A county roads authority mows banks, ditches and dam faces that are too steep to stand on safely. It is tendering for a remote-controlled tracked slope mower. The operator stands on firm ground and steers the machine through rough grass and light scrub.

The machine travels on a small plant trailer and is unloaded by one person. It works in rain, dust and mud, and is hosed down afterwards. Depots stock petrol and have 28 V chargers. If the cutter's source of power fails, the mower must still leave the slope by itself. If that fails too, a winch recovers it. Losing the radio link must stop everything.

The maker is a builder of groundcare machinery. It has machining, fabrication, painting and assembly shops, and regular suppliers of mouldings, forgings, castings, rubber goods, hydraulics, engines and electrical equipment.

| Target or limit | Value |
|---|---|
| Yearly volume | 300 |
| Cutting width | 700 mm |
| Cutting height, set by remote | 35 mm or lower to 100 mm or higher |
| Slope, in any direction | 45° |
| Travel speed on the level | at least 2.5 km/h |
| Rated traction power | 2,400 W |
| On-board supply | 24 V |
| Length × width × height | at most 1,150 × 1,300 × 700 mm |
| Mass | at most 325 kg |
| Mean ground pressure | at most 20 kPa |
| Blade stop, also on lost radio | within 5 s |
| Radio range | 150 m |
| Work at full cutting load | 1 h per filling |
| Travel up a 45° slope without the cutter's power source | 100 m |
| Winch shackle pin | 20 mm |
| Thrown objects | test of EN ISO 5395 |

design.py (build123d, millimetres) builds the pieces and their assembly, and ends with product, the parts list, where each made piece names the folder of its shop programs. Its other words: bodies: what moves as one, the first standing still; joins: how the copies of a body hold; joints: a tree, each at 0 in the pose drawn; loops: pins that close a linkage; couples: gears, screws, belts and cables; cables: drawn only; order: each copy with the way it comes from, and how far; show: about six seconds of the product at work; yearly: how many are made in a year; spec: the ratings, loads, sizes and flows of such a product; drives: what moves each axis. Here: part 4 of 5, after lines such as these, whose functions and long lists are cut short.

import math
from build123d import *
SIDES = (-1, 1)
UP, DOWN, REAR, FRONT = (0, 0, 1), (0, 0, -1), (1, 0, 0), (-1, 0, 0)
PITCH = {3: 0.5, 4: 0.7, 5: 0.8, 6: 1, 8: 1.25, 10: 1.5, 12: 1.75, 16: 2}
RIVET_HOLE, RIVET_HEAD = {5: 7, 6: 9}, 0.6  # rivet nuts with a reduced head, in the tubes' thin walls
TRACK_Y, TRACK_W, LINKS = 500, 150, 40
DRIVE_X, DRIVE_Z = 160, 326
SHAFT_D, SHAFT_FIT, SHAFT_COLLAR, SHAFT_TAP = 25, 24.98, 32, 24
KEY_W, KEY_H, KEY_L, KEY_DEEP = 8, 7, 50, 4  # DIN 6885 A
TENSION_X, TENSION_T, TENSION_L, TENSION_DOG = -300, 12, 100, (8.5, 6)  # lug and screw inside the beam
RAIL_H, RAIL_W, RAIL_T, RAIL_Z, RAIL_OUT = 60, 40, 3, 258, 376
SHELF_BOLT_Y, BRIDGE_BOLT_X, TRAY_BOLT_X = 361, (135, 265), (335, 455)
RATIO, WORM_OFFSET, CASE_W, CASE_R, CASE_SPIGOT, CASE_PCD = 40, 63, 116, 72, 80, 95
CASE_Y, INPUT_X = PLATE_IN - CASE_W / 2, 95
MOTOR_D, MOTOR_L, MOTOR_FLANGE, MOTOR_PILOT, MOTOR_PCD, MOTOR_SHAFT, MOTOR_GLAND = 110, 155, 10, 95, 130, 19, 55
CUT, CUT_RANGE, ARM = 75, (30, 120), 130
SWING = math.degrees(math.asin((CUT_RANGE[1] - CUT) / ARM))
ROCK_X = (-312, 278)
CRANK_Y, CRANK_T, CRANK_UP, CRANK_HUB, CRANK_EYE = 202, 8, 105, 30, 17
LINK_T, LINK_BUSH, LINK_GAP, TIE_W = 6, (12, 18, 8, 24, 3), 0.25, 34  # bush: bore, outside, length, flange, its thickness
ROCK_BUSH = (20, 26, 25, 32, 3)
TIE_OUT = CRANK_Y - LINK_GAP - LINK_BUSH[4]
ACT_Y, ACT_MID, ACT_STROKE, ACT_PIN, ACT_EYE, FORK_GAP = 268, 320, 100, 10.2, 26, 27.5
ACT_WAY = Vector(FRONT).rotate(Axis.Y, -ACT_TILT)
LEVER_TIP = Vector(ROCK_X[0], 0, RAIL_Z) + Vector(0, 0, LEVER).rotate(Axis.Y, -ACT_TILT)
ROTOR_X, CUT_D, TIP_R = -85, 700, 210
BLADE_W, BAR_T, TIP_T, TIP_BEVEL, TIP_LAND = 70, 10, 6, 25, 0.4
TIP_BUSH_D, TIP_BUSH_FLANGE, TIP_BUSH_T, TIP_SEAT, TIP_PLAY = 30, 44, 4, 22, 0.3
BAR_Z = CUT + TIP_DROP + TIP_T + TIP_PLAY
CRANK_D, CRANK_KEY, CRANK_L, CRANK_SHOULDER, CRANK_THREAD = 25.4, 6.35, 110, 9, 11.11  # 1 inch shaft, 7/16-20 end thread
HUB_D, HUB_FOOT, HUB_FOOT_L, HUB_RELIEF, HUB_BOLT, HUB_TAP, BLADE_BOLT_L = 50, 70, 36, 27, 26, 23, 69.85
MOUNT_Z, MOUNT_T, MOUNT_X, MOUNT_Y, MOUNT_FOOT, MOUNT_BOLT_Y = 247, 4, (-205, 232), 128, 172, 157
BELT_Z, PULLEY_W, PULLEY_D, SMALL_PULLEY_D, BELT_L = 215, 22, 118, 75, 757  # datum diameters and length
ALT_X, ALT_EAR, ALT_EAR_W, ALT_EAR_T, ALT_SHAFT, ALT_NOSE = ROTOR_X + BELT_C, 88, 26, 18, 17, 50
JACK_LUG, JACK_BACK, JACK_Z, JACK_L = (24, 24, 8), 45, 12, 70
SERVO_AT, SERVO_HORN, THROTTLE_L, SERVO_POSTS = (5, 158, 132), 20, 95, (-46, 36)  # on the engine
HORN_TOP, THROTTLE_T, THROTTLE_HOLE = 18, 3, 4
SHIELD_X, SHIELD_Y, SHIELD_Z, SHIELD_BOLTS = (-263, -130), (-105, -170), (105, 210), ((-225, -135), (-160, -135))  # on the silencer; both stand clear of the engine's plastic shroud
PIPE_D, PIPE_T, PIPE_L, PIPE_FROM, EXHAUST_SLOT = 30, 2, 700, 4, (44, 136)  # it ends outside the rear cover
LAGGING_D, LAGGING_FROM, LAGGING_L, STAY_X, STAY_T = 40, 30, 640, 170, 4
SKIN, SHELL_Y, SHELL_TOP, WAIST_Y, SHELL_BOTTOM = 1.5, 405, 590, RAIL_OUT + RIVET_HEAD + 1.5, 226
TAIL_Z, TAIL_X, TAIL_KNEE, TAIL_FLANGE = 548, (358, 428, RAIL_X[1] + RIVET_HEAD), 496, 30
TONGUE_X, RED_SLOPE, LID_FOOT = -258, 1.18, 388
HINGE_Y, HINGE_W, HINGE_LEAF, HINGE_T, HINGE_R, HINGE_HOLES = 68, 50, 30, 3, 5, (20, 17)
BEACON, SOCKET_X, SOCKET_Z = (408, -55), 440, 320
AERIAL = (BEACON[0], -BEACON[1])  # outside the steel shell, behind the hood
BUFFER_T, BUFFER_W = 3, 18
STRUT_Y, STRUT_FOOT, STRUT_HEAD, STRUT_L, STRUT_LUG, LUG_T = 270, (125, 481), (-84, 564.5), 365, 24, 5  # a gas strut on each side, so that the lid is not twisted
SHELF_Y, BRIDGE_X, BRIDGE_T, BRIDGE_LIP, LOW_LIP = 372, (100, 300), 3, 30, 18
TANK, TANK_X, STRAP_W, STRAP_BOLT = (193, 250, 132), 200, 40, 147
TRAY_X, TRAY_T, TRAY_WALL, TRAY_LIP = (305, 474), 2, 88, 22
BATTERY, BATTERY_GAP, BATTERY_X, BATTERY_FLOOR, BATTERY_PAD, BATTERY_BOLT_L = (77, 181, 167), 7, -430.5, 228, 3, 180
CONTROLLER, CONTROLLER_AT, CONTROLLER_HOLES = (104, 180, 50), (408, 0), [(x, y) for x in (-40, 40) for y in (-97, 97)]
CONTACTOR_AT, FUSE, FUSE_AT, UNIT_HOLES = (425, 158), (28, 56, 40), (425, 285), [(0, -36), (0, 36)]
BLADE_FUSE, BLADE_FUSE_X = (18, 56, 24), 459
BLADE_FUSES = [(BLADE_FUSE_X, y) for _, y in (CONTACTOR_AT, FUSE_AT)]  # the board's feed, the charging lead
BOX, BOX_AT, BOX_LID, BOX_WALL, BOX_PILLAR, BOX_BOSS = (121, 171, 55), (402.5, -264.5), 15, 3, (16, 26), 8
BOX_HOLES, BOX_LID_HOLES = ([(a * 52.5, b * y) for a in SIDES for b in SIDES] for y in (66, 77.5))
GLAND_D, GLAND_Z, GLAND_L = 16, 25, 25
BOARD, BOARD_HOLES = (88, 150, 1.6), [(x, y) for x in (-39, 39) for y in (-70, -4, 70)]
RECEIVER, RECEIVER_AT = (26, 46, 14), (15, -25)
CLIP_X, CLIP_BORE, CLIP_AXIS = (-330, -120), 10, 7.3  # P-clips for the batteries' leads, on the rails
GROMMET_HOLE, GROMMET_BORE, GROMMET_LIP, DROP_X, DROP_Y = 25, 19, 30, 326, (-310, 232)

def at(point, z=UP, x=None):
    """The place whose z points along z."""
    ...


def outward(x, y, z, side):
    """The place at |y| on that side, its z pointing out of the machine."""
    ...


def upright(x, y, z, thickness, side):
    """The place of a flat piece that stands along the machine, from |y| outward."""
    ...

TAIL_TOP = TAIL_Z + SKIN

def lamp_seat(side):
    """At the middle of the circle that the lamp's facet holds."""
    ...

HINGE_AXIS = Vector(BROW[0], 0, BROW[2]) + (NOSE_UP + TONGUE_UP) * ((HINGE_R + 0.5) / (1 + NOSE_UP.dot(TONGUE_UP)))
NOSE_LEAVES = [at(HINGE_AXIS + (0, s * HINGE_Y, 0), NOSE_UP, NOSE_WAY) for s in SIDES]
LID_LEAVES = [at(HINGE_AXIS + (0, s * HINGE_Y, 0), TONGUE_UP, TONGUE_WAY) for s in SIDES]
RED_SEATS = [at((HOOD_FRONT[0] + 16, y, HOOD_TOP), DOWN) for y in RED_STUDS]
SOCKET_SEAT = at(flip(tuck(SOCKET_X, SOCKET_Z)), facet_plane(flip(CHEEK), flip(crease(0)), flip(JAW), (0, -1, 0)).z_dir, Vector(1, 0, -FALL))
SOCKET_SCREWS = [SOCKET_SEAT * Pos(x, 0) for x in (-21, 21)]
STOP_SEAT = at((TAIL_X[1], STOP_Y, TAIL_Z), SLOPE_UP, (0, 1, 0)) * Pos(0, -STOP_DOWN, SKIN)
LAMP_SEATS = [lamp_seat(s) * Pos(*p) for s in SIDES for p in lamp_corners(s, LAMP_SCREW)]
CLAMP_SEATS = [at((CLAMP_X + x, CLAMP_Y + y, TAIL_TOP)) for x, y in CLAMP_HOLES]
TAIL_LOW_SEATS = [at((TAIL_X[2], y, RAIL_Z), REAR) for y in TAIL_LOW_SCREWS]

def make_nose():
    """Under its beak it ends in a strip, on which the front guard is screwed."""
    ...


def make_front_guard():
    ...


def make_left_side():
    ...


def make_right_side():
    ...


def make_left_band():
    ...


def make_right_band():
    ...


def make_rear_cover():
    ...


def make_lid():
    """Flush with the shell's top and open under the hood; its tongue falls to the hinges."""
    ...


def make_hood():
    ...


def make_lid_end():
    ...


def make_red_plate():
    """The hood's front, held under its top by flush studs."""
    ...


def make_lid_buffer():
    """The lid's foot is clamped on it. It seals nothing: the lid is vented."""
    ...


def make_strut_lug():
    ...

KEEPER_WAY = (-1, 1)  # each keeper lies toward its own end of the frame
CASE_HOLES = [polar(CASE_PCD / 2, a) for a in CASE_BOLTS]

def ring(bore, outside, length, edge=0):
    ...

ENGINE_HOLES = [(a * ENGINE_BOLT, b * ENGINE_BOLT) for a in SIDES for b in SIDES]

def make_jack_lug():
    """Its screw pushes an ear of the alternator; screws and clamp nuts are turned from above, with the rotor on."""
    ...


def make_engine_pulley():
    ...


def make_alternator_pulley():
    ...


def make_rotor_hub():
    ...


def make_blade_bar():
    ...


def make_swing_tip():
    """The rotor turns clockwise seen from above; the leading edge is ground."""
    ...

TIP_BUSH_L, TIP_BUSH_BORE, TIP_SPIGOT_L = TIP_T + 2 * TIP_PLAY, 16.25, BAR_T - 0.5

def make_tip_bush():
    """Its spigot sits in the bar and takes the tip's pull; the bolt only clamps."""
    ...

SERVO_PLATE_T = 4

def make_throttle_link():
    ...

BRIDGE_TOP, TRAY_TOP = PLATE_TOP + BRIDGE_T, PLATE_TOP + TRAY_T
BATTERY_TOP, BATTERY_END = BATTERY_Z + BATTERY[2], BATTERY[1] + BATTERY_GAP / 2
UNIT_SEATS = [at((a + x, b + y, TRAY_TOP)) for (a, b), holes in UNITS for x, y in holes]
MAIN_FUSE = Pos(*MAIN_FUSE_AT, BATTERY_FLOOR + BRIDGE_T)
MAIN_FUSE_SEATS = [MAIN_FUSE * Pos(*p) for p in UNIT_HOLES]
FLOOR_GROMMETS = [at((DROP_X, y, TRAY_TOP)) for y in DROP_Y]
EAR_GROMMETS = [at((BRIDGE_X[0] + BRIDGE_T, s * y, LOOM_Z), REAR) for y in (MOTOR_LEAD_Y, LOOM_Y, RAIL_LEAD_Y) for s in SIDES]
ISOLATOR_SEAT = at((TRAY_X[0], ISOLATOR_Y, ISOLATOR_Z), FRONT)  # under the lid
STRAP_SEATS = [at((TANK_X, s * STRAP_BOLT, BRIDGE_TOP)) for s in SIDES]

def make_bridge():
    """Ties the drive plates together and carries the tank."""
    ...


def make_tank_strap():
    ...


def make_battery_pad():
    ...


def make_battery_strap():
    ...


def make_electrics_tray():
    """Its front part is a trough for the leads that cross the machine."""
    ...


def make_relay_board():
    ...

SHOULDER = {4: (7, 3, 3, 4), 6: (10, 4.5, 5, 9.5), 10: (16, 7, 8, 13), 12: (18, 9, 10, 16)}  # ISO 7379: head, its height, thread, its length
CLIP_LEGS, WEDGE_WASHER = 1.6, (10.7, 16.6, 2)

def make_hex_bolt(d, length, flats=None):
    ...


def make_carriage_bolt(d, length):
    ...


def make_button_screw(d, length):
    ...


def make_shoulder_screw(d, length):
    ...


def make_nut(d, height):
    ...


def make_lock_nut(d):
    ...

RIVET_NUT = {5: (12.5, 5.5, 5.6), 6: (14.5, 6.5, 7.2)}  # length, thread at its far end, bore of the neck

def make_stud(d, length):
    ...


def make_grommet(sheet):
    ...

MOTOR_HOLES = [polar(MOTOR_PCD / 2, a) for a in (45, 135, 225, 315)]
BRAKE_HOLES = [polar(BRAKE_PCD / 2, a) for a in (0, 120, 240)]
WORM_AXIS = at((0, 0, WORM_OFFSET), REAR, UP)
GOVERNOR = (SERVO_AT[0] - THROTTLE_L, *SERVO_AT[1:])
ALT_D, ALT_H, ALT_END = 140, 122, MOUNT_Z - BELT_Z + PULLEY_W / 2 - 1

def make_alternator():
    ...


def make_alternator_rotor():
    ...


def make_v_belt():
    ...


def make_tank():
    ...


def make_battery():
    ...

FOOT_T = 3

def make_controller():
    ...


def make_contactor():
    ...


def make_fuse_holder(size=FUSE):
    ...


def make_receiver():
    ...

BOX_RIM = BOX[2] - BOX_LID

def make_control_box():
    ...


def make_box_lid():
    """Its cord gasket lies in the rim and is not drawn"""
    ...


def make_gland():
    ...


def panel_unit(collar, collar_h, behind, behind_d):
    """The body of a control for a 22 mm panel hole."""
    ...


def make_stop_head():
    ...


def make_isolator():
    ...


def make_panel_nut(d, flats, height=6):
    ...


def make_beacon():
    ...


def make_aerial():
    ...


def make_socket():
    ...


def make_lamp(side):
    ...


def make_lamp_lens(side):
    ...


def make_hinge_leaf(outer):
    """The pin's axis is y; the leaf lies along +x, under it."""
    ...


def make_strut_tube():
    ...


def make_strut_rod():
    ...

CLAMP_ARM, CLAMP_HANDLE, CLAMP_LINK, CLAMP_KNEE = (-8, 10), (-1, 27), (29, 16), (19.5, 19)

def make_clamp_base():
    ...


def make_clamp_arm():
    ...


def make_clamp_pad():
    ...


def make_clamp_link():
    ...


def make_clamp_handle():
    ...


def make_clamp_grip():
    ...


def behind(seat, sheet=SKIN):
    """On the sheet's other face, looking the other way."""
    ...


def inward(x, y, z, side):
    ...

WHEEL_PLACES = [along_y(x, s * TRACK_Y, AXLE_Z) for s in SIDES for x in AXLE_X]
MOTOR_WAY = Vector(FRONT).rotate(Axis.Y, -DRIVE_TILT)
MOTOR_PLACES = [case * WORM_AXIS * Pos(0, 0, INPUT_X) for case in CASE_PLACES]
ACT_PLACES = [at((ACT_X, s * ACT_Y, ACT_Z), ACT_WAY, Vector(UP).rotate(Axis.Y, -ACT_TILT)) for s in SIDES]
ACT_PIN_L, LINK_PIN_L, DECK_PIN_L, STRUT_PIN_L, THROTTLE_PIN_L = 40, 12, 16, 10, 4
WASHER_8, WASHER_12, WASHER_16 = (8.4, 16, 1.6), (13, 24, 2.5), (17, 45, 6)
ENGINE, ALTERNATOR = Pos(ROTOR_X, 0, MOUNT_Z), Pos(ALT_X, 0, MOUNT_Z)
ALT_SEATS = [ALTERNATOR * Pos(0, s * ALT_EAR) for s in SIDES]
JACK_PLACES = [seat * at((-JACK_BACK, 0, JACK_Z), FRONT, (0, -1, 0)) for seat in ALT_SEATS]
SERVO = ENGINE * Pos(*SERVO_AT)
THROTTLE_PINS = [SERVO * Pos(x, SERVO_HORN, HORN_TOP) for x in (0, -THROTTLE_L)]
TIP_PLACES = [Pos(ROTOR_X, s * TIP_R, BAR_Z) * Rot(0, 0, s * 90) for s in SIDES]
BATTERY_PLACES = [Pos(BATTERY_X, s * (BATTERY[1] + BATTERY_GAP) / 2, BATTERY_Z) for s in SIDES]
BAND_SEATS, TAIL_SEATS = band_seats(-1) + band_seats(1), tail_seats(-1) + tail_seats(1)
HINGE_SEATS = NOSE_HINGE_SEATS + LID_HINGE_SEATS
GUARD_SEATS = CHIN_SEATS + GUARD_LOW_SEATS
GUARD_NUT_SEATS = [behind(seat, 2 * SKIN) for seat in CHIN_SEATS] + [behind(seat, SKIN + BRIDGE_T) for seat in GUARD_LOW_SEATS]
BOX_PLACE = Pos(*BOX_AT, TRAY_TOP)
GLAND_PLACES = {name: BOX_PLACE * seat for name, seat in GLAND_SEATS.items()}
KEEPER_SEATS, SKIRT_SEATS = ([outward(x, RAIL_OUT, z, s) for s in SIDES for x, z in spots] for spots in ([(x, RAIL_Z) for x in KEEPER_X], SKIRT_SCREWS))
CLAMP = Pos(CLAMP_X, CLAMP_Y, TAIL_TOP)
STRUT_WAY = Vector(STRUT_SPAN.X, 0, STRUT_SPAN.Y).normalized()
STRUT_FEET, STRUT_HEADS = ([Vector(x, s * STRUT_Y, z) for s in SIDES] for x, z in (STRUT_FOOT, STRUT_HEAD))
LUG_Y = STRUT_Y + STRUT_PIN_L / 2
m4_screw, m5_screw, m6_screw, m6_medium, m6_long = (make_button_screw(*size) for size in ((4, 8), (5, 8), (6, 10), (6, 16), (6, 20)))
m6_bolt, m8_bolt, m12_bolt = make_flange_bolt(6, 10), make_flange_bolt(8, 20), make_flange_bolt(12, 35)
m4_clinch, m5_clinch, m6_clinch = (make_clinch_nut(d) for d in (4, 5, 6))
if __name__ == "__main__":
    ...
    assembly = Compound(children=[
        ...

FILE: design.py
        THROTTLE_PINS[0] * Pos(-THROTTLE_L / 2, 0, 0.5) * make_throttle_link(),  # Throttle link-1
        *[p * Pos(0, 0, THROTTLE_PIN_L) * make_shoulder_screw(4, THROTTLE_PIN_L) for p in THROTTLE_PINS],  # Throttle pin
        ALTERNATOR * make_alternator(),  # Alternator-1
        ALTERNATOR * make_alternator_rotor(),  # Alternator rotor-1
        *[behind(p, MOUNT_T) * make_carriage_bolt(8, 35) for p in ALT_SEATS],  # Alternator bolt
        *[p * Pos(0, 0, ALT_EAR_T) * ring(*WASHER_8) for p in ALT_SEATS],  # Alternator washer
        *[p * Pos(0, 0, ALT_EAR_T + WASHER_8[2]) * make_lock_nut(8) for p in ALT_SEATS],  # Alternator nut
        *[p * Pos(0, 0, -JACK_LUG[2]) * make_jack_lug() for p in JACK_PLACES],  # Jack lug
        *[p * Pos(0, 0, JACK_L - JACK_BACK + ALT_EAR_W / 2) * make_hex_bolt(8, JACK_L) for p in JACK_PLACES],  # Jack screw
        *[p * make_nut(8, 4) for p in JACK_PLACES],  # Jack nut
        Location((ROTOR_X, 0, BELT_Z)) * make_engine_pulley(),  # Engine pulley-1
        Location((ALT_X, 0, BELT_Z)) * make_alternator_pulley(),  # Alternator pulley-1
        at((ALT_X, 0, BELT_Z - PULLEY_W / 2), DOWN) * ring(8.4, 24, 4),  # Pulley washer-1
        at((ALT_X, 0, BELT_Z - PULLEY_W / 2 - 4), DOWN) * make_hex_bolt(8, 20),  # Pulley bolt-1
        Location((ROTOR_X, 0, BELT_Z)) * make_v_belt(),  # Belt-1
        Location((ROTOR_X, 0, BAR_Z + BAR_T)) * make_rotor_hub(),  # Rotor hub-1
        Location((ROTOR_X, 0, BAR_Z)) * make_blade_bar(),  # Blade bar-1
        *[at((ROTOR_X, s * HUB_BOLT, BAR_Z), DOWN) * ring(*WEDGE_WASHER) for s in SIDES],  # Hub lock washer
        *[at((ROTOR_X, s * HUB_BOLT, BAR_Z - WEDGE_WASHER[2]), DOWN) * make_hex_bolt(10, 30) for s in SIDES],  # Hub bolt
        at((ROTOR_X, 0, BAR_Z), DOWN) * ring(11.9, 26, 3),  # Blade washer-1
        at((ROTOR_X, 0, BAR_Z - 3), DOWN) * make_hex_bolt(CRANK_THREAD, BLADE_BOLT_L, 16),  # Blade bolt-1
        *[p * Pos(0, 0, CUT - BAR_Z) * make_swing_tip() for p in TIP_PLACES],  # Swing tip
        *[p * Pos(0, 0, -TIP_BUSH_L) * make_tip_bush() for p in TIP_PLACES],  # Tip bush
        *[behind(p, TIP_BUSH_L + TIP_BUSH_T) * make_hex_bolt(16, 50) for p in TIP_PLACES],  # Tip bolt
        *[p * Pos(0, 0, BAR_T) * ring(*WASHER_16) for p in TIP_PLACES],  # Tip washer
        *[p * Pos(0, 0, BAR_T + WASHER_16[2]) * make_lock_nut(16) for p in TIP_PLACES],  # Tip nut

        *[p * Pos(0, 0, -BATTERY_PAD) * make_battery_pad() for p in BATTERY_PLACES],  # Battery pad
        *[p * make_battery() for p in BATTERY_PLACES],  # Battery
        Location((BATTERY_X, 0, BATTERY_TOP)) * make_battery_strap(),  # Battery strap-1
        Location((BATTERY_X, 0, BATTERY_TOP + BRIDGE_T)) * make_hex_bolt(6, BATTERY_BOLT_L),  # Battery bolt-1
        MAIN_FUSE * make_fuse_holder(),  # Fuse holder-1
        *[behind(p, BRIDGE_T) * m4_clinch for p in MAIN_FUSE_SEATS],  # Fuse nut
        *[p * Pos(0, 0, FOOT_T) * m4_screw for p in MAIN_FUSE_SEATS],  # Fuse screw
        Location() * make_bridge(),  # Bridge-1
        *[Location((x, s * SHELF_BOLT_Y, BRIDGE_TOP)) * m6_bolt for x in BRIDGE_BOLT_X for s in SIDES],  # Bridge screw
        Location((TANK_X, 0, BRIDGE_TOP)) * make_tank(),  # Tank-1
        Location((TANK_X, 0, 0)) * make_tank_strap(),  # Tank strap-1
        *[p * Pos(0, 0, SKIN) * m6_bolt for p in STRAP_SEATS],  # Strap screw
        *[behind(p, BRIDGE_T) * m6_clinch for p in STRAP_SEATS],  # Strap nut
        *[p * make_grommet(BRIDGE_T) for p in EAR_GROMMETS],  # Bridge grommet
        Location() * make_electrics_tray(),  # Electrics tray-1
        *[Location((x, s * SHELF_BOLT_Y, TRAY_TOP)) * m6_bolt for x in TRAY_BOLT_X for s in SIDES],  # Tray screw
        *[p * make_grommet(TRAY_T) for p in FLOOR_GROMMETS],  # Grommet
        Location((*CONTROLLER_AT, TRAY_TOP)) * make_controller(),  # Controller-1
        Location((*CONTACTOR_AT, TRAY_TOP)) * make_contactor(),  # Contactor-1
        Location((*FUSE_AT, TRAY_TOP)) * make_fuse_holder(),  # Alternator fuse-1
        Location((*BLADE_FUSES[0], TRAY_TOP)) * make_fuse_holder(BLADE_FUSE),  # Feed fuse-1
        Location((*BLADE_FUSES[1], TRAY_TOP)) * make_fuse_holder(BLADE_FUSE),  # Charge fuse-1

        *[behind(p, TRAY_T) * m4_clinch for p in UNIT_SEATS],  # Unit nut
        *[p * Pos(0, 0, FOOT_T) * m4_screw for p in UNIT_SEATS],  # Unit screw
        BOX_PLACE * make_control_box(),  # Control box-1
        *[p * make_gland() for p in GLAND_PLACES.values()],  # Gland
        *[behind(p, BOX_WALL) * make_panel_nut(GLAND_D, 22, 5) for p in GLAND_PLACES.values()],  # Gland nut
        BOX_PLACE * Pos(0, 0, BOX_BOSS) * make_relay_board(),  # Relay board-1
        *[BOX_PLACE * Pos(*p, BOX_BOSS + BOARD[2]) * make_button_screw(3, 6) for p in BOARD_HOLES],  # Board screw
        BOX_PLACE * Pos(*RECEIVER_AT, BOX[2] - BOX_WALL) * make_receiver(),  # Receiver-1
        behind(BOX_PLACE, -BOX[2]) * make_box_lid(),  # Box lid-1
        *[BOX_PLACE * Pos(*p, BOX[2]) * make_button_screw(4, 25) for p in BOX_LID_HOLES],  # Box screw

        Location() * make_nose(),  # Nose-1
        Location() * make_front_guard(),  # Front guard-1
        *[p * m5_clinch for p in GUARD_NUT_SEATS],  # Guard nut
        *[p * m5_screw for p in GUARD_SEATS],  # Guard screw
        Location() * make_left_side(),  # Left side-1
        Location() * make_right_side(),  # Right side-1
        Location() * make_left_band(),  # Left band-1
        Location() * make_right_band(),  # Right band-1
        *[behind(p) * m5_clinch for p in BAND_SEATS],  # Band nut
        *[p * Pos(0, 0, SKIN) * m5_screw for p in BAND_SEATS],  # Band screw
        *[p * Pos(0, 0, RIVET_HEAD + SKIN) * m6_medium for p in SKIRT_SEATS],  # Skirt screw
        lamp_seat(-1) * make_lamp(-1),  # Left lamp-1
        lamp_seat(-1) * make_lamp_lens(-1),  # Left lens-1
        lamp_seat(1) * make_lamp(1),  # Right lamp-1
        lamp_seat(1) * make_lamp_lens(1),  # Right lens-1
        *[behind(p) * m4_clinch for p in LAMP_SEATS],  # Lamp nut
        *[p * Pos(0, 0, FOOT_T) * m4_screw for p in LAMP_SEATS],  # Lamp screw
        SOCKET_SEAT * make_socket(),  # Socket-1
        *[behind(p) * m4_clinch for p in SOCKET_SCREWS],  # Socket nut
        *[p * Pos(0, 0, FOOT_T) * m4_screw for p in SOCKET_SCREWS],  # Socket screw
        Location() * make_rear_cover(),  # Rear cover-1
        *[behind(p) * m6_clinch for p in TAIL_SEATS],  # Tail nut
        *[p * Pos(0, 0, SKIN) * m6_screw for p in TAIL_SEATS],  # Tail screw
        *[p * Pos(0, 0, SKIN) * m6_medium for p in TAIL_LOW_SEATS],  # Low tail screw
        STOP_SEAT * panel_unit(30, 11, 46, 21),  # Stop button-1
        STOP_SEAT * make_stop_head(),  # Stop head-1
        ISOLATOR_SEAT * make_isolator(),  # Isolator-1
        *[behind(p, t) * make_panel_nut(22, 27) for p, t in ((STOP_SEAT, SKIN), (ISOLATOR_SEAT, TRAY_T))],  # Panel nut
        Location((*BEACON, TAIL_TOP)) * make_beacon(),  # Beacon-1
        at((*BEACON, TAIL_Z), DOWN) * make_panel_nut(12, 18),  # Beacon nut-1
        Location((*AERIAL, TAIL_TOP)) * make_aerial(),  # Aerial-1
        at((*AERIAL, TAIL_Z), DOWN) * make_panel_nut(12, 18),  # Aerial nut-1
        Location((LID_FOOT - BUFFER_W / 2 - 3, 0, TAIL_TOP)) * make_lid_buffer(),  # Lid buffer-1
        CLAMP * make_clamp_base(),  # Clamp base-1
        CLAMP * make_clamp_arm(),  # Clamp arm-1
        CLAMP * make_clamp_pad(),  # Clamp pad-1
        CLAMP * make_clamp_link(),  # Clamp link-1
        CLAMP * make_clamp_handle(),  # Clamp handle-1
        CLAMP * make_clamp_grip(),  # Clamp grip-1
        *[behind(p) * m4_clinch for p in CLAMP_SEATS],  # Clamp nut
        *[p * Pos(0, 0, 1.5) * m4_screw for p in CLAMP_SEATS],  # Clamp screw

        Location() * make_lid(),  # Lid-1
        Location() * make_hood(),  # Hood-1
        Location() * make_lid_end(),  # Lid end-1
        Location() * make_red_plate(),  # Red plate-1
        *[p * make_stud(5, 12) for p in RED_SEATS],  # Lid stud
        *[p * Pos(0, 0, 2 * SKIN) * make_lock_nut(5) for p in RED_SEATS],  # Lid nut
        *[p * make_hinge_leaf(True) for p in NOSE_LEAVES],  # Nose leaf
        *[p * make_hinge_leaf(False) for p in LID_LEAVES],  # Lid leaf
        *[behind(p) * m5_clinch for p in HINGE_SEATS],  # Hinge nut
        *[p * Pos(0, 0, HINGE_T) * m5_screw for p in HINGE_SEATS],  # Hinge screw
        *[upright(x, LUG_Y, z, LUG_T, s) * Rot(0, 0, turn) * make_strut_lug() for (x, z), turn in ((STRUT_FOOT, 0), (STRUT_HEAD, 180)) for s in SIDES],  # Strut lug
        *[at(p, STRUT_WAY, STRUT_WAY.cross(Vector(0, 1, 0))) * make_strut_rod() for p in STRUT_FEET],  # Strut rod
        *[at(p, -STRUT_WAY, STRUT_WAY.cross(Vector(0, 1, 0))) * make_strut_tube() for p in STRUT_HEADS],  # Strut tube
        *[inward(x, LUG_Y - STRUT_PIN_L, z, s) * make_shoulder_screw(6, STRUT_PIN_L) for x, z in (STRUT_FOOT, STRUT_HEAD) for s in SIDES],  # Strut pin
    ])


# ---------------------------------------------------------------- the product

def lot(name, count=1, k=0):
    """The names of the k-th lot of so many copies."""
    return [f"{name}-{k * count + n + 1}" for n in range(count)]


def lots(counts, k=0):
    return [copy for name, count in counts.items() for copy in lot(name, count, k)]


def xyz(point):
    return [round(v, 3) for v in (point.position if isinstance(point, Location) else point)]


def thread(d, start, end, male=False, pitch=None):
    return {"male": male, "d": d, "pitch": pitch or PITCH[d], "from": xyz(start), "to": xyz(end)}


def tapped(d, seats, deep):
    return [thread(d, seat, seat * Pos(0, 0, -deep)) for seat in seats]


def made(name, material, finish):
    return {name: {"folder": name.lower().replace(" ", "_"), "material": material, "finish": finish}}


def unit(name, finish, grams, material="steel", **more):
    return {"bought": name, "finish": finish, "material": material, "grams": grams, **more}


def standard(name, *pieces, finish="zinc steel"):
    return {piece: {"bought": name, "finish": finish} for piece in pieces}


def flange_bolt(d, length, grams):
    return unit(f"hex flange bolt M{d} x {length}, class 8.8, zinc plated, DIN 6921", "zinc steel", grams, threads=[thread(d, (0, 0, 0), (0, 0, -length), True)])


def shoulder_screw(d, length, grams):
    size, long = SHOULDER[d][2:]
    return unit(f"shoulder screw {d} x {length}, M{size}, 12.9", "blackened steel", grams, threads=[thread(size, (0, 0, -length), (0, 0, -length - long), True)])


def rivet_nut(d, grams):
    length, thread_l, _ = RIVET_NUT[d]
    far = RIVET_HEAD - length
    return unit(f"blind rivet nut M{d}, reduced head, sheet 0.5-3, steel", "zinc steel", grams, threads=[thread(d, (0, 0, far + thread_l), (0, 0, far))])


def bush(bore, outside, length, flange, flange_t, grams):
    return unit(f"flanged sintered bush {bore} x {outside} x {length}, flange {flange} x {flange_t}", "bronze", grams, "sintered bronze")


STEEL, SHEET, BLACK = "mild steel S235", "steel DC01", "black paint"
REDUCER = f"worm reducer, size {WORM_OFFSET}, {RATIO}:1, hollow shaft {SHAFT_D}, 145 N m"
MOTOR = "brushless motor 24 V 1200 W, 3000 rpm, 3.8 N m, frame 110, with Hall sensors"
BRAKE = "spring-applied brake 4 N m, 24 V, bore 14, with latching hand release"
UCFL = "two-bolt flange bearing UCFL205 with set screws"
ACTUATOR = "linear actuator 24 V 3000 N, stroke 100, 8 mm/s, self-locking, with end switches and potentiometer"
PETROL = ("four-stroke petrol motor 452 cc, 9.6 kW, governed to 3000 rpm at most, vertical 1 inch shaft, 24 V electric start, "
          "with spring-applied flywheel brake 12 N m, pumped lubrication for 45 degree slopes, automatic choke, fuel pump and filter, silencer and air cleaner")
GENERATOR = "self-exciting alternator 28 V 80 A with regulator and avalanche diodes"
SERVO_UNIT = "sealed digital servo 5 V, 2 N m, with 20 mm metal horn"
STOP = "sealed mushroom stop switch, 2 NC, for a 22 mm hole"
TOGGLE = "horizontal toggle clamp, 270 N, with adjustable spindle and rubber pad"
ENCLOSURE = "die-cast box {1} x {0} x {2}, IP66, with gasket, supplied drilled for 8 glands".format(*BOX)
HINGE = "butt hinge 50 x 60, 3 mm leaves"
STRUT = "gas spring 6/15, 50 N, stroke 150, 365 long, with eyes"

PIECES = {}
for names, material, finish in (
        (("Left rail", "Right rail", "Front cross tube", "Rear cross tube", "Pivot sleeve", "Pad", "Anchor tube", "Anchor cheek", "Battery tray", "Tension lug", "Stub",
          "Rock end", "Bell crank", "Lift lever", "Keeper", "Tie bar", "Baffle", "Curtain strip", "Engine mount", "Battery strap", "Bridge", "Strut lug"), STEEL, BLACK),
        (("Left drive plate", "Right drive plate", "Beam", "Tower", "Rock tube", "Deck", "Deck rib"), "structural steel S355", BLACK),
        (("Nose", "Front guard", "Left side", "Right side", "Rear cover", "Lid", "Hood", "Lid end", "Tank strap", "Electrics tray"), SHEET, BLACK),
        (("Belt cover", "Tail pipe"), STEEL, BLACK),
        (("Left band", "Right band"), SHEET, "#b9c2cc paint"),
        (("Red plate",), SHEET, "#d21f3c paint"),
        (("Wheel",), "cast iron", BLACK),
        (("Sprocket",), "ductile iron", BLACK),
        (("Middle spacer", "Side spacer", "Servo plate"), STEEL, "zinc steel"),
        (("Throttle link",), SHEET, "zinc steel"),
        (("Heat shield",), "stainless steel 304", "stainless steel"),
        (("Axle", "Drive shaft", "Pivot pin", "Engine pulley", "Alternator pulley", "Rotor hub", "Blade bar"), "steel C45", "blackened steel"),
        (("Swing tip", "Tip bush"), "alloy steel 42CrMo4", "blackened steel"),
        (("Curtain", "Battery pad", "Lid buffer"), "rubber EPDM", "black rubber"),
        (("Relay board",), "FR4", "green plastic"),
        (("Comb", "Tow eye", "Yoke arm", "Yoke bar"), "structural steel S355", BLACK),
        (("Jack lug", "Pipe stay"), STEEL, BLACK)):
    for name in names:
        PIECES |= made(name, material, finish)
PIECES |= {
    "Track": unit(f"endless rubber track {TRACK_W} x 60 x {LINKS}, steel cords and drive bars", "#5a5955 rubber", 12800, "rubber"),
    "Reducer case": unit(REDUCER, "aluminium", 3400, "aluminium", threads=tapped(8, [outward(x, CASE_W / 2, z, s) for x, z in CASE_HOLES for s in SIDES], 18)
                         + tapped(8, [WORM_AXIS * Pos(*p, INPUT_X) for p in MOTOR_HOLES], 12)),
    "Worm wheel": unit(REDUCER, "bronze", 1700, "bronze"),
    "Worm": unit(REDUCER, "steel", 500),
    "Reducer bearing": unit(REDUCER, "steel", 245),
    "Reducer seal": unit(REDUCER, "black rubber", 20, "rubber NBR"),
    "Motor stator": unit(MOTOR, BLACK, 4600, threads=tapped(4, [Pos(*p, MOTOR_L) for p in BRAKE_HOLES], 13)),
    "Motor rotor": unit(MOTOR, "steel", 2400),
    "Brake body": unit(BRAKE, "zinc steel", 820),
    "Brake disc": unit(BRAKE, "steel", 80),
    "Flange bearing": unit(UCFL, BLACK, 535, "cast iron"),
    "Flange bearing ring": unit(UCFL, "steel", 86),
    "Key": unit(f"round-ended shaft key {KEY_W} x {KEY_H} x {KEY_L}", "steel", 21),
    "Sprocket washer": unit("heavy washer M10, 40 x 4", "zinc steel", 37),
    "Actuator body": unit(ACTUATOR, "dark grey paint", 1700, "aluminium"),
    "Actuator rod": unit(ACTUATOR, "stainless steel", 450),
    "Engine block": unit(PETROL, "aluminium", 20500, "aluminium", threads=tapped(8, [behind(Pos(*p), 0) for p in ENGINE_HOLES], 26)
                         + tapped(5, [Pos(*SERVO_AT) * Pos(x, 0, -SERVO_PLATE_T) for x in SERVO_POSTS], 15)),
    "Engine shroud": unit(PETROL, "#c0202a plastic", 1200, "PP"),
    "Silencer": unit(PETROL, "blackened steel", 1900, threads=tapped(6, [Pos(*p, SHIELD_Z[1]) for p in SHIELD_BOLTS], 14)),
    "Flywheel brake": unit(PETROL, "zinc steel", 500),
    "Air cleaner": unit(PETROL, "black plastic", 900, "PP"),
    "Crankshaft": unit(PETROL, "steel", 8500, threads=[thread(CRANK_THREAD, (0, 0, -CRANK_L), (0, 0, 32 - CRANK_L), pitch=1.27)]),
    "Governor lever": unit(PETROL, "zinc steel", 20, threads=tapped(3, [Pos(0, SERVO_HORN, HORN_TOP)], 4)),
    "Servo": unit(SERVO_UNIT, "black plastic", 56, "PA6"),
    "Servo horn": unit(SERVO_UNIT, "aluminium", 4, "aluminium", threads=tapped(3, [Pos(0, SERVO_HORN, HORN_TOP)], 4)),
    "Alternator": unit(GENERATOR, "aluminium", 3800, "aluminium"),
    "Alternator rotor": unit(GENERATOR, "steel", 2700, threads=tapped(8, [behind(Location(), ALT_END)], 22)),
    "Alternator bolt": unit("carriage bolt M8 x 35 with short square neck, ISO 8678, class 8.8", "zinc steel", 19, threads=[thread(8, (0, 0, -13), (0, 0, -35), True)]),
    "Belt": unit(f"cogged wedge belt XPA {BELT_L}, 12.7 x 10", "black rubber", 90, "rubber"),
    "Pipe lagging": unit(f"exhaust sleeve, {PIPE_D} inside, 5 thick, {LAGGING_L} long, 650 C, with stainless tie wire", "#cfc9b8 fabric", 180, "glass fabric"),
    "Axle washer": unit("heavy washer M12, DIN 7349, 13 x 30 x 6", "zinc steel", 27),
    "Pulley washer": unit("heavy washer M8, 24 x 4", "zinc steel", 12),
    "Blade washer": unit("hardened washer 7/16 inch, 26 x 3", "zinc steel", 10),
    "Blade bolt": unit("hexagon bolt 7/16-20 UNF x 2 3/4 inch, grade 8", "zinc steel", 63,
                       threads=[thread(CRANK_THREAD, (0, 0, 32 - BLADE_BOLT_L), (0, 0, -BLADE_BOLT_L), True, 1.27)]),
    "Tip washer": unit("hardened heavy washer M16, DIN 6340, 17 x 45 x 6", "zinc steel", 64),
    "Tip nut": unit("hexagon lock nut M16, ISO 7040, class 10", "zinc steel", 36, threads=[thread(16, (0, 0, 0), (0, 0, 15))]),
    "Battery": unit("sealed lead battery 12 V 20 Ah, M6 terminals with boots", "dark grey plastic", 6200, "ABS"),
    "Battery bolt": unit(f"hexagon bolt ISO 4014 M6 x {BATTERY_BOLT_L}, class 8.8", "zinc steel", 42,
                         threads=[thread(6, (0, 0, 24 - BATTERY_BOLT_L), (0, 0, -BATTERY_BOLT_L), True)]),
    "Tension screw": unit(f"hexagon set screw with dog point, DIN 561, M12 x {TENSION_L}, class 8.8", "zinc steel", 88,
                          threads=[thread(12, (0, 0, 0), (0, 0, TENSION_DOG[1] - TENSION_L), True)]),
    "Tank": unit("petrol tank 5 l with sealed cap, roll-over vent valve, weighted pick-up and tap", "black plastic", 760, "HDPE"),
    **{name: unit(f"rubber grommet for a {GROMMET_HOLE} mm hole, {GROMMET_HOLE} x {GROMMET_BORE}, {t} mm panel", "black rubber", 3, "rubber", flexible=True)
       for name, t in (("Grommet", TRAY_T), ("Bridge grommet", BRIDGE_T))},
    "Cable clip": unit(f"cushioned cable clamp for a {CLIP_BORE} mm cable, M5", "zinc steel", 8),
    "Rivet nut": rivet_nut(6, 3.4),
    "Clip nut": rivet_nut(5, 1.6),
    "Controller": unit("potted two-channel brushless controller 24 V, 2 x 60 A, 120 A peak, IP65, with fan, enable input and brake outputs", "aluminium", 1300, "aluminium"),
    "Contactor": unit("sealed main contactor 24 V, 200 A, with terminal cover", "black plastic", 420, "PA6"),
    "Fuse holder": unit("bolt-down fuse 150 A in its holder", "black plastic", 70, "PA6"),
    "Alternator fuse": unit("bolt-down fuse 100 A in its holder", "black plastic", 70, "PA6"),
    "Control box": unit(ENCLOSURE, "aluminium", 400, "aluminium", threads=tapped(3, [Pos(*p, BOX_BOSS) for p in BOARD_HOLES], 6)
                        + tapped(4, [Pos(*p, BOX_RIM) for p in BOX_LID_HOLES], 13)),
    "Box lid": unit(ENCLOSURE, "aluminium", 240, "aluminium"),
    "Gland nut": unit("gland locknut M16 x 1.5", "black plastic", 1.3, "PA6", threads=[thread(GLAND_D, (0, 0, 0), (0, 0, 5), pitch=1.5)]),
    "Feed fuse": unit("blade fuse 20 A in its sealed holder", "black plastic", 25, "PA6"),
    "Charge fuse": unit("blade fuse 15 A in its sealed holder", "black plastic", 25, "PA6"),
    "Aerial": unit("stub aerial 2.4 GHz, M12 stud, with coaxial lead", "black plastic", 35, "ABS", threads=[thread(12, (0, 0, 0), (0, 0, -12), True)]),
    "Receiver": unit("radio receiver 2.4 GHz, 10 channels, 5 V, with fail-safe", "black plastic", 20, "ABS"),
    "Socket": unit("charging socket 28 V 10 A with sprung flap", "black plastic", 40, "PA6"),
    "Stop button": unit(STOP, "yellow plastic", 45, "PA6", threads=[thread(22, (0, 0, 0), (0, 0, -14), True, 1)]),
    "Stop head": unit(STOP, "red plastic", 12, "PA6"),
    "Isolator": unit("sealed battery isolator switch 24 V 200 A, 22 mm panel hole", "red plastic", 130, "PA6", threads=[thread(22, (0, 0, 0), (0, 0, -14), True, 1)]),
    "Panel nut": unit("panel nut M22 x 1", "black plastic", 3, "PA6", threads=[thread(22, (0, 0, 0), (0, 0, 6), pitch=1)]),
    "Beacon": unit("amber LED beacon 24 V 2 W, M12 stud", "#e8862a plastic", 60, "PC", threads=[thread(12, (0, 0, 0), (0, 0, -12), True)]),
    "Clamp base": unit(TOGGLE, "zinc steel", 22),
    "Clamp arm": unit(TOGGLE, "zinc steel", 20),
    "Clamp pad": unit(TOGGLE, "black rubber", 1.5, "rubber NBR"),
    "Clamp link": unit(TOGGLE, "zinc steel", 4),
    "Clamp handle": unit(TOGGLE, "zinc steel", 14),
    "Clamp grip": unit(TOGGLE, "#d21f3c plastic", 5, "PVC"),
    "Nose leaf": unit(HINGE, BLACK, 50),
    "Lid leaf": unit(HINGE, BLACK, 36),
    "Strut tube": unit(STRUT, BLACK, 95),
    "Strut rod": unit(STRUT, "chrome", 45),
    "Rock bush": bush(*ROCK_BUSH, 42),
    "Actuator pin": shoulder_screw(10, ACT_PIN_L, 39),
    "Throttle pin": shoulder_screw(4, THROTTLE_PIN_L, 1.5),
    "Strut pin": shoulder_screw(6, STRUT_PIN_L, 6),
    **{f"{hand} {part}": unit(f"LED headlamp 24 V 6 W, {hand.lower()}", finish, grams, "PC") for hand in ("Left", "Right")
       for part, finish, grams in (("lamp", "black plastic", 90), ("lens", "#2c2f33 plastic", 15))},
    **dict.fromkeys(("Tie bush", "Deck bush"), bush(*LINK_BUSH, 12)),
    "Tie pin": shoulder_screw(12, LINK_PIN_L, 35),
    "Deck pin": shoulder_screw(12, DECK_PIN_L, 39),
    **dict.fromkeys(("Reducer bolt", "Mount bolt", "Engine bolt"), flange_bolt(8, 20, 17)),
    **dict.fromkeys(("Tower bolt", "Bearing bolt"), flange_bolt(12, 35, 56)),
    **dict.fromkeys(("Cover bolt", "Bridge screw", "Tray screw", "Strap screw"), flange_bolt(6, 10, 7)),
    "Shield screw": unit("self-locking serrated hex flange bolt M6 x 10, A2-70, DIN 6921", "stainless steel", 7, "stainless steel 304",  # too hot for thread locker
                         threads=[thread(6, (0, 0, 0), (0, 0, -10), True)]),
    **dict.fromkeys(("Sprocket lock washer", "Hub lock washer"), unit("wedge-locking washer pair M10, 10.7 x 16.6 x 2", "zinc steel", 2)),
    **{ring_name: unit("sealed ball bearing 6204-2RS, 20 x 47 x 14", "steel", grams) for ring_name, grams in (("Outer ring", 72), ("Inner ring", 34))},
    # Every screw that has no lock nut, jam nut, patch, serration or wedge washer is set with medium thread locker.
    **standard("ISO7380 M3x6", "Board screw"),
    **standard("ISO7380 M4x8", "Servo screw", "Unit screw", "Lamp screw", "Socket screw", "Clamp screw", "Fuse screw"),
    **standard("ISO7380 M4x25", "Box screw"),
    **standard("ISO7380 M5x8", "Band screw", "Hinge screw", "Guard screw"),
    **standard("ISO7380 M5x16", "Plate screw", "Clip screw"),
    **standard("ISO7380 M6x10", "Tail screw", finish="blackened steel"),
    **standard("ISO7380 M6x16", "Skirt screw", "Low tail screw", finish="blackened steel"),
    **standard("ISO7380 M6x20", "Keeper screw", finish="blackened steel"),
    **standard("ISO7380 M6x25", "Curtain screw", finish="blackened steel"),
    **standard("ISO4762 M4x45", "Brake screw"),
    **standard("ISO4762 M8x20", "Motor screw"),
    **standard("ISO4017 M8x20", "Pulley bolt"),
    **standard(f"ISO4017 M8x{JACK_L}", "Jack screw"),
    **standard("ISO4017 M10x25", "Sprocket bolt"),  # the key takes the torque
    **standard("ISO4017 M10x30", "Hub bolt"),
    **standard("ISO4017 M12x30", "Axle bolt"),
    **standard("ISO4017 M16x50", "Tip bolt"),  # class 10.9
    **standard("ISO7089 M8", "Alternator washer"),
    **standard("ISO7089 M12", "Tie washer", "Deck washer"),
    **standard("ISO4032 M8", "Weld nut", finish=BLACK),
    **standard("ISO4032 M12", "Bearing nut", finish=BLACK),
    **standard("ISO4032 M12", "Tension nut"),
    **standard("ISO4035 M8", "Jack nut"),
    **standard("ISO4035 M10", "Tie nut", "Deck nut"),
    **standard("ISO4035 M12", "Beacon nut", "Aerial nut"),
    **standard("ISO7040 M5", "Lid nut"),
    **standard("ISO7040 M6", "Curtain nut"),
    **standard("ISO7040 M8", "Actuator nut", "Alternator nut"),
    **standard("CLINCH M4", "Unit nut", "Lamp nut", "Socket nut", "Clamp nut", "Fuse nut"),
    **standard("CLINCH M5", "Band nut", "Hinge nut", "Guard nut"),
    **standard("CLINCH M6", "Tail nut", "Cover nut", "Strap nut", "Battery nut"),
    **standard("STUD M5x12", "Lid stud", finish=BLACK),
    **standard(f"GLAND M{GLAND_D}", "Gland", finish="black plastic"),
}

HANDS = ("left", "right")
WHEELS = [f"{hand} {place} wheel" for hand in HANDS for place in ("front", "middle", "rear")]
ROCK_SHAFT = {"Rock tube": 1, "Rock end": 2, "Rock bush": 2, "Bell crank": 2}
LINK_PINS = lots({"Tie pin": 4, "Tie washer": 4, "Tie nut": 4, "Deck pin": 4, "Deck washer": 4, "Deck nut": 4})
ENGINE_UNIT = lots({"Engine block": 1, "Engine shroud": 1, "Silencer": 1, "Air cleaner": 1, "Flywheel brake": 1})

BODIES = {
    "frame": ["Left rail-1"],
    "front rock shaft": lots(ROCK_SHAFT) + lots({"Lift lever": 4, "Actuator pin": 2, "Actuator nut": 2}) + LINK_PINS[::2],
    "rear rock shaft": lots(ROCK_SHAFT, 1) + LINK_PINS[1::2],
    "deck": ENGINE_UNIT + lots({"Deck": 1, "Baffle": 3, "Comb": 1, "Deck rib": 2, "Deck bush": 4, "Curtain": 2, "Curtain strip": 2,
                                "Curtain screw": 10, "Curtain nut": 10, "Belt cover": 1, "Cover nut": 6, "Cover bolt": 6,
                                "Tail pipe": 1, "Pipe lagging": 1, "Pipe stay": 1, "Engine mount": 1, "Weld nut": 6, "Mount bolt": 6,
                                "Engine bolt": 4, "Heat shield": 1, "Shield screw": 2, "Servo plate": 1, "Plate screw": 2,
                                "Servo": 1, "Servo screw": 4, "Alternator": 1, "Alternator bolt": 2, "Alternator washer": 2,
                                "Alternator nut": 2, "Jack lug": 2, "Jack screw": 2, "Jack nut": 2, "Belt": 1}),
    "rotor": lots({"Crankshaft": 1, "Engine pulley": 1, "Rotor hub": 1, "Blade bar": 1, "Hub bolt": 2, "Hub lock washer": 2, "Blade washer": 1,
                   "Blade bolt": 1, "Tip bush": 2, "Tip bolt": 2, "Tip washer": 2, "Tip nut": 2}),
    "alternator": ["Alternator rotor-1", "Alternator pulley-1", "Pulley washer-1", "Pulley bolt-1"],
    "servo horn": ["Servo horn-1", "Throttle pin-1"],
    "throttle link": ["Throttle link-1"],
    "governor": ["Governor lever-1", "Throttle pin-2"],
    "lid": lots({"Lid": 1, "Hood": 1, "Lid end": 1, "Red plate": 1, "Lid stud": 3, "Lid nut": 3, "Lid leaf": 2})
           + lots({"Hinge nut": 4, "Hinge screw": 4, "Strut lug": 2, "Strut pin": 2}, 1),
    "clamp arm": ["Clamp arm-1", "Clamp pad-1"],
    "clamp link": ["Clamp link-1"],
    "clamp handle": ["Clamp handle-1", "Clamp grip-1"],
    **{name: lots({"Wheel": 1, "Outer ring": 2}, k) for k, name in enumerate(WHEELS)},
    **{f"{hand} {body}": lots(counts, k) for k, hand in enumerate(HANDS) for body, counts in (
        ("sprocket", {"Sprocket": 1, "Drive shaft": 1, "Key": 2, "Flange bearing ring": 1, "Sprocket washer": 1, "Sprocket lock washer": 1, "Sprocket bolt": 1, "Worm wheel": 1}),
        ("motor", {"Motor rotor": 1, "Worm": 1, "Brake disc": 1}),
        ("tie bar", {"Tie bar": 1, "Tie bush": 2}),
        ("actuator", {"Actuator body": 1}),
        ("actuator rod", {"Actuator rod": 1}),
        ("strut rod", {"Strut rod": 1}),
        ("strut tube", {"Strut tube": 1}),
        ("tip", {"Swing tip": 1}))},
}


def rail_nuts(k):
    """The rivet nuts of one rail: for its keepers, then for the skirt."""
    return lot("Rivet nut", 4, k) + lot("Rivet nut", 14)[8 + 3 * k:11 + 3 * k]


def joined(copies, to, how):
    return [[copy, to, how] for copy in copies]


JOINS = [
    *joined(["Left side-1", "Right side-1"], "Nose-1", "weld"), *joined(lot("Guard nut", 3), "Nose-1", "press"),
    *joined(lot("Guard nut", 5)[3:] + lot("Fuse nut", 2), "Battery tray-1", "press"),
    *joined(["Hood-1", "Lid end-1", *lot("Strut lug", 2, 1)], "Lid-1", "weld"), ["Lid end-1", "Hood-1", "weld"],
    *joined(lot("Strut lug", 2), "Bridge-1", "weld"), ["Battery tray-1", "Front cross tube-1", "weld"], *joined(lot("Tow eye", 2), "Rear cross tube-1", "weld"),
    *joined(lots({"Baffle": 3, "Comb": 1, "Deck rib": 2}), "Deck-1", "weld"), *joined(lots({"Weld nut": 6, "Jack lug": 2, "Pipe stay": 1}), "Engine mount-1", "weld"),
    *joined(lot("Lift lever", 4), "Rock tube-1", "weld"),
    *joined(lot("Lid stud", 3), "Hood-1", "press"), *joined(lot("Hinge nut", 4), "Nose-1", "press"), *joined(lot("Hinge nut", 4, 1), "Lid-1", "press"),
    *joined(lot("Lamp nut", 6), "Front guard-1", "press"), *joined(lot("Socket nut", 2), "Left side-1", "press"), *joined(lot("Clamp nut", 4), "Rear cover-1", "press"),
    *joined(lot("Unit nut", len(UNIT_SEATS)), "Electrics tray-1", "press"), *joined(lot("Grommet", 2), "Electrics tray-1", "snap"),
    *joined(lot("Cover nut", 6), "Deck-1", "press"), *joined(lot("Strap nut", 2), "Bridge-1", "press"), ["Battery nut-1", "Battery tray-1", "press"],
    *joined(lot("Bridge grommet", 6), "Bridge-1", "snap"), *joined(lot("Rivet nut", 16)[-2:], "Rear cross tube-1", "crimp"), ["Tail pipe-1", "Silencer-1", "weld"],
    ["Lid buffer-1", "Rear cover-1", "glue"], *joined(lot("Battery pad", 2), "Battery tray-1", "glue"), ["Pipe lagging-1", "Tail pipe-1", "tie"],
    ["Receiver-1", "Box lid-1", "glue"],  # on adhesive foam tape, which is not drawn
    *[join for k in range(6) for join in joined(lot("Outer ring", 2, k), f"Wheel-{k + 1}", "press")],
]
for k, hand in enumerate(("Left", "Right")):
    n = k + 1
    JOINS += [
        *joined(["Front cross tube-1", "Rear cross tube-1", f"{hand} drive plate-1"] + lots({"Pivot sleeve": 2, "Pad": 2}, k), f"{hand} rail-1", "weld"),
        [f"Anchor tube-{n}", f"{hand} drive plate-1", "weld"], *joined(lot("Anchor cheek", 2, k), f"Anchor tube-{n}", "weld"),
        *joined(lots({"Tension lug": 1, "Stub": 2}, k), f"Beam-{n}", "weld"), *joined(lots({"Stub": 2, "Bearing nut": 2}, k), f"Tower-{n}", "weld"),
        *joined(lot("Yoke arm", 2, k), f"Yoke bar-{n}", "weld"), *joined(rail_nuts(k) + lot("Clip nut", 2, k), f"{hand} rail-1", "crimp"),
        *joined(lots({"Rock end": 2, "Bell crank": 2}, k), f"Rock tube-{n}", "weld"),
        *[[b, end, "press"] for b, end in zip(lot("Rock bush", 2, k), lot("Rock end", 2, k))],
        *joined(lot("Tie bush", 2, k), f"Tie bar-{n}", "press"), *joined(lot("Deck bush", 2, k), f"Deck rib-{n}", "press"),
        *joined(lots({"Band nut": 7, "Tail nut": 3}, k), f"{hand} side-1", "press"),
        [f"{hand} lens-1", f"{hand} lamp-1", "glue"],  # the lamp comes sealed
    ]

ACROSS = (0, -1, 0)  # a positive turn drives forward, lifts the deck and opens the lid


def hinge(name, on, moves, point, axis=ACROSS, **more):
    return {"name": name, "type": "hinge", "on": on, "moves": moves, "at": xyz(point), "axis": xyz(axis), **more}


def slide(name, on, moves, point, axis, **more):
    return {**hinge(name, on, moves, point, axis, **more), "type": "slide"}


def loop(first, second, point, axis=ACROSS):
    return {"between": [first, second], "at": xyz(point), "axis": xyz(axis)}


def on_clamp(point):
    return CLAMP * Pos(point[0], 0, point[1])


LID_OPEN, CLAMP_OPEN, THROTTLE_SWING = 40, 150, 30
JOINTS = [
    hinge("lift", "frame", "front rock shaft", (ROCK_X[0], 0, RAIL_Z), range=[-round(SWING, 2), round(SWING, 2)]),
    hinge("rear rock shaft", "frame", "rear rock shaft", (ROCK_X[1], 0, RAIL_Z)),
    hinge("deck", "front rock shaft", "deck", (ROCK_X[0] + ARM, 0, RAIL_Z)),
    hinge("rotor", "deck", "rotor", ENGINE, DOWN),
    hinge("alternator", "deck", "alternator", ALTERNATOR, DOWN),
    hinge("throttle", "deck", "servo horn", SERVO, UP, range=[-THROTTLE_SWING, THROTTLE_SWING]),
    hinge("throttle link", "servo horn", "throttle link", THROTTLE_PINS[0], UP),
    hinge("governor", "deck", "governor", ENGINE * Pos(*GOVERNOR), UP),
    hinge("clamp arm", "frame", "clamp arm", on_clamp(CLAMP_ARM)),
    hinge("clamp link", "frame", "clamp link", on_clamp(CLAMP_LINK)),
    hinge("clamp", "clamp arm", "clamp handle", on_clamp(CLAMP_HANDLE), range=[0, CLAMP_OPEN], holds_by=["Clamp pad-1", "Lid end-1"]),
    hinge("lid", "frame", "lid", HINGE_AXIS, range=[0, LID_OPEN], after={"clamp": CLAMP_OPEN}, holds_by=["Strut tube-1", "Strut rod-1"]),
    # Each front axle is also set along its slot by its tension screw (26 mm forward, 30 back) and then bolted fast; it is drawn as set
    *[hinge(name, "frame", name, place) for name, place in zip(WHEELS, WHEEL_PLACES)],
]
LOOPS = [
    loop("deck", "rear rock shaft", (ROCK_X[1] + ARM, 0, RAIL_Z)), loop("throttle link", "governor", THROTTLE_PINS[1], UP),
    loop("clamp handle", "clamp link", on_clamp(CLAMP_KNEE)),
]
COUPLES = [{"follows": "alternator", "drive": "rotor", "between": ["Alternator pulley-1", "Engine pulley-1"], "belt": "Belt-1"}]
DRIVES = [
    # Rotor and flywheel, 0.21 kg m2, stop from 3000 rpm in about 4 s against the brake's 12 N m and the dead engine's 4.
    {"joint": "rotor", "by": ["Engine block-1", "Crankshaft-1"], "rated": 28, "peak": 31, "speed": 18000, "brake": True},
    {"joint": "lift", "by": ["Actuator body-1", "Actuator rod-1"], "rated": 810, "peak": 810, "speed": 3.2, "brake": True},
    {"joint": "throttle", "by": ["Servo-1", "Servo horn-1"], "rated": 0.7, "peak": 2, "speed": 370},
]
for k, (hand, s) in enumerate(zip(HANDS, SIDES)):
    n = k + 1
    JOINTS += [
        hinge(f"{hand} track", "frame", f"{hand} sprocket", (DRIVE_X, s * TRACK_Y, DRIVE_Z)),
        hinge(f"{hand} motor", "frame", f"{hand} motor", MOTOR_PLACES[k], -MOTOR_WAY),
        hinge(f"{hand} tie bar", "front rock shaft", f"{hand} tie bar", (ROCK_X[0], s * TIE_OUT, RAIL_Z + CRANK_UP)),
        hinge(f"{hand} actuator", "frame", f"{hand} actuator", ACT_PLACES[k]),
        slide(f"{hand} actuator rod", f"{hand} actuator", f"{hand} actuator rod", ACT_PLACES[k], ACT_WAY),
        hinge(f"{hand} strut foot", "frame", f"{hand} strut rod", STRUT_FEET[k]),
        slide(f"{hand} strut", f"{hand} strut rod", f"{hand} strut tube", STRUT_HEADS[k], STRUT_WAY),
        hinge(f"{hand} tip", "rotor", f"{hand} tip", TIP_PLACES[k], UP, holds_by="load"),
    ]
    LOOPS += [loop(f"{hand} tie bar", "rear rock shaft", (ROCK_X[1], s * TIE_OUT, RAIL_Z + CRANK_UP)),
              loop(f"{hand} actuator rod", "front rock shaft", LEVER_TIP + (0, s * ACT_Y, 0)), loop(f"{hand} strut tube", "lid", STRUT_HEADS[k])]
    COUPLES += [{"follows": f"{hand} motor", "drive": f"{hand} track", "ratio": RATIO, "between": [f"Worm-{n}", f"Worm wheel-{n}"], "unit": True}]
    COUPLES += [{"follows": WHEELS[w], "drive": f"{hand} track", "between": [f"Wheel-{w + 1}", f"Sprocket-{n}"], "belt": f"Track-{n}"} for w in (3 * k, 3 * k + 2)]
    # 3.8 N m x 40 at 75%; twice that for seconds, in a turn on a slope
    DRIVES += [{"joint": f"{hand} track", "by": [f"Motor stator-{n}", f"Motor rotor-{n}"], "rated": 115, "peak": 230, "speed": 450, "brake": True}]


def put(copies, way=None, travel=None):
    step = {"put": copies if isinstance(copies, list) else [copies]}
    return step | {"from": xyz(way), "travel": travel} if way else step


def led(copies, *moves):
    """A step with several moves, from the place outward."""
    return put(copies) | {"path": [xyz(move) for move in moves]}


def seated(name, seats, travel, sense=1, first=0):
    """A step for each screw or nut, along its seat's axis."""
    return [put(f"{name}-{first + k + 1}", seat.z_axis.direction * sense, travel) for k, seat in enumerate(seats)]


def group(name, *steps):
    return {"group": name, "steps": list(steps)}


OUT = [(0, s, 0) for s in SIDES]
IN = OUT[::-1]
BOTH = range(2)


def frame_steps():
    steps = [put("Left rail-1"), put(["Front cross tube-1", "Rear cross tube-1"], UP, 80), put("Right rail-1", OUT[1], 50), put("Battery tray-1", UP, 80),
             put(lot("Tow eye", 2), DOWN, 20), put(["Battery nut-1", *lot("Fuse nut", 2)], DOWN, 15), put(lot("Guard nut", 5)[3:], REAR, 10),
             put(lot("Rivet nut", 16)[-2:], REAR, 20)]
    for k, hand in enumerate(("Left", "Right")):
        steps += [put(lot("Pivot sleeve", 2, k), IN[k], 50), put(lot("Pad", 2, k), OUT[k], 20), put(f"{hand} drive plate-1", UP, 80),
                  put(lot("Anchor tube", 1, k), UP, 100), put(lot("Anchor cheek", 2, k), UP, 100), put(rail_nuts(k), OUT[k], 20),
                  *[put(lot(name, 2, k), UP, 20) for name in ("Clip nut", "Cable clip", "Clip screw")]]
    return steps


def drive_steps(k):
    name = f"{HANDS[k]} drive"
    return [group(name, put(lots({"Reducer case": 1, "Worm wheel": 1, "Worm": 1, "Reducer bearing": 2, "Reducer seal": 2}, k)),
                  put(lots({"Motor stator": 1, "Motor rotor": 1}, k), MOTOR_WAY, 50), put(lot("Motor screw", 4, k), MOTOR_WAY, 25),
                  put(lots({"Brake body": 1, "Brake disc": 1}, k), MOTOR_WAY, 30), put(lot("Brake screw", 3, k), MOTOR_WAY, 50)),
            led("@" + name, Vector(IN[k]) * 4, (0, 0, -240)), put(lot("Reducer bolt", 4, k), OUT[k], 50),
            group(f"{HANDS[k]} shaft", put(lot("Drive shaft", 1, k)), put(lot("Key", 2, k)[0], UP, 15)), put(f"@{HANDS[k]} shaft", OUT[k], 190)]

def lift_steps():
    steps = []
    for k, name in enumerate(("front rock shaft", "rear rock shaft")):
        build = [put(lot("Rock tube", 1, k))]
        for side in BOTH:
            build += [put(lot("Bell crank", 2, k)[side], OUT[side], 110)] + [put(lever, OUT[side], 60) for lever in lot("Lift lever", 2, side) if not k]
            build += [put(lot("Rock end", 2, k)[side], OUT[side], 20), put(lot("Rock bush", 2, k)[side], OUT[side], 30)]
        steps += [group(name, *build), put("@" + name, DOWN, 200)]
    for k, hand in enumerate(HANDS):
        steps += [put(lot("Pivot pin", 2, k), OUT[k], 80), *[led(keeper, (way * 20, 0, 0), Vector(OUT[k]) * 50) for keeper, way in zip(lot("Keeper", 2, k), KEEPER_WAY)],
                  put(lot("Keeper screw", 4, k), OUT[k], 30),
                  group(f"{hand} tie bar", put(lot("Tie bar", 1, k)), put(lot("Tie bush", 2, k), OUT[k], 10)), put(f"@{hand} tie bar", UP, 120),
                  put(lot("Tie washer", 2, k), IN[k], 30), put(lot("Tie pin", 2, k), IN[k], 30), put(lot("Tie nut", 2, k), OUT[k], 15)]
    return steps + [
        group("deck", put("Deck-1"), put(lot("Cover nut", 6), UP, 10), put(lots({"Baffle": 3, "Comb": 1}), DOWN, 130), put(lot("Deck rib", 2), UP, 60),
              *[put(lot("Deck bush", 2, k), IN[k], 10) for k in BOTH]),
        put("@deck", DOWN, 80), *[put(lot(name, 2, k), OUT[k], 45) for k in BOTH for name in ("Deck washer", "Deck pin")],
        *[put(lot("Deck nut", 2, k), IN[k], 15) for k in BOTH]]


def power_steps():
    pack = group("power pack", put("Engine mount-1"), put(lot("Weld nut", 6), UP, 80), put(lots({"Jack lug": 2, "Pipe stay": 1}), UP, 80),
                 put(lot("Jack nut", 2), FRONT, 10), put(lot("Jack screw", 2), FRONT, 45),
                 put(ENGINE_UNIT + ["Crankshaft-1", "Governor lever-1"], UP, 120), put(lot("Engine bolt", 4), DOWN, 80),
                 put(["Alternator-1", "Alternator rotor-1"], UP, 60), put(lot("Alternator bolt", 2), DOWN, 80),
                 put(lot("Alternator washer", 2), UP, 110), put(lot("Alternator nut", 2), UP, 110),
                 put(["Engine pulley-1", "Alternator pulley-1"], DOWN, 110), put("Pulley washer-1", DOWN, 40), put("Pulley bolt-1", DOWN, 50),
                 put("Tail pipe-1", REAR, 460), put("Pipe lagging-1", REAR, PIPE_L),
                 put("Belt-1") | {"in_place": "wound"},  # laid over the pulleys' rims with the alternator slid forward
                 put("Heat shield-1", OUT[0], 100), put(lot("Shield screw", 2), UP, 20),
                 put("Servo plate-1", UP, 60), put(lot("Plate screw", 2), UP, 20), put(["Servo-1", "Servo horn-1"], UP, 60), put(lot("Servo screw", 4), UP, 20),
                 put("Throttle link-1", UP, 20), put(lot("Throttle pin", 2), UP, 20))
    steps = [pack, put("@power pack", UP, 340), put(lot("Mount bolt", 6), DOWN, 140)]
    for k in BOTH:
        steps += [put(lots({"Actuator body": 1, "Actuator rod": 1}, k), UP, 100), put(lot("Actuator pin", 4)[k::2], OUT[k], 70), put(lot("Actuator nut", 4)[k::2], IN[k], 20)]
    return steps
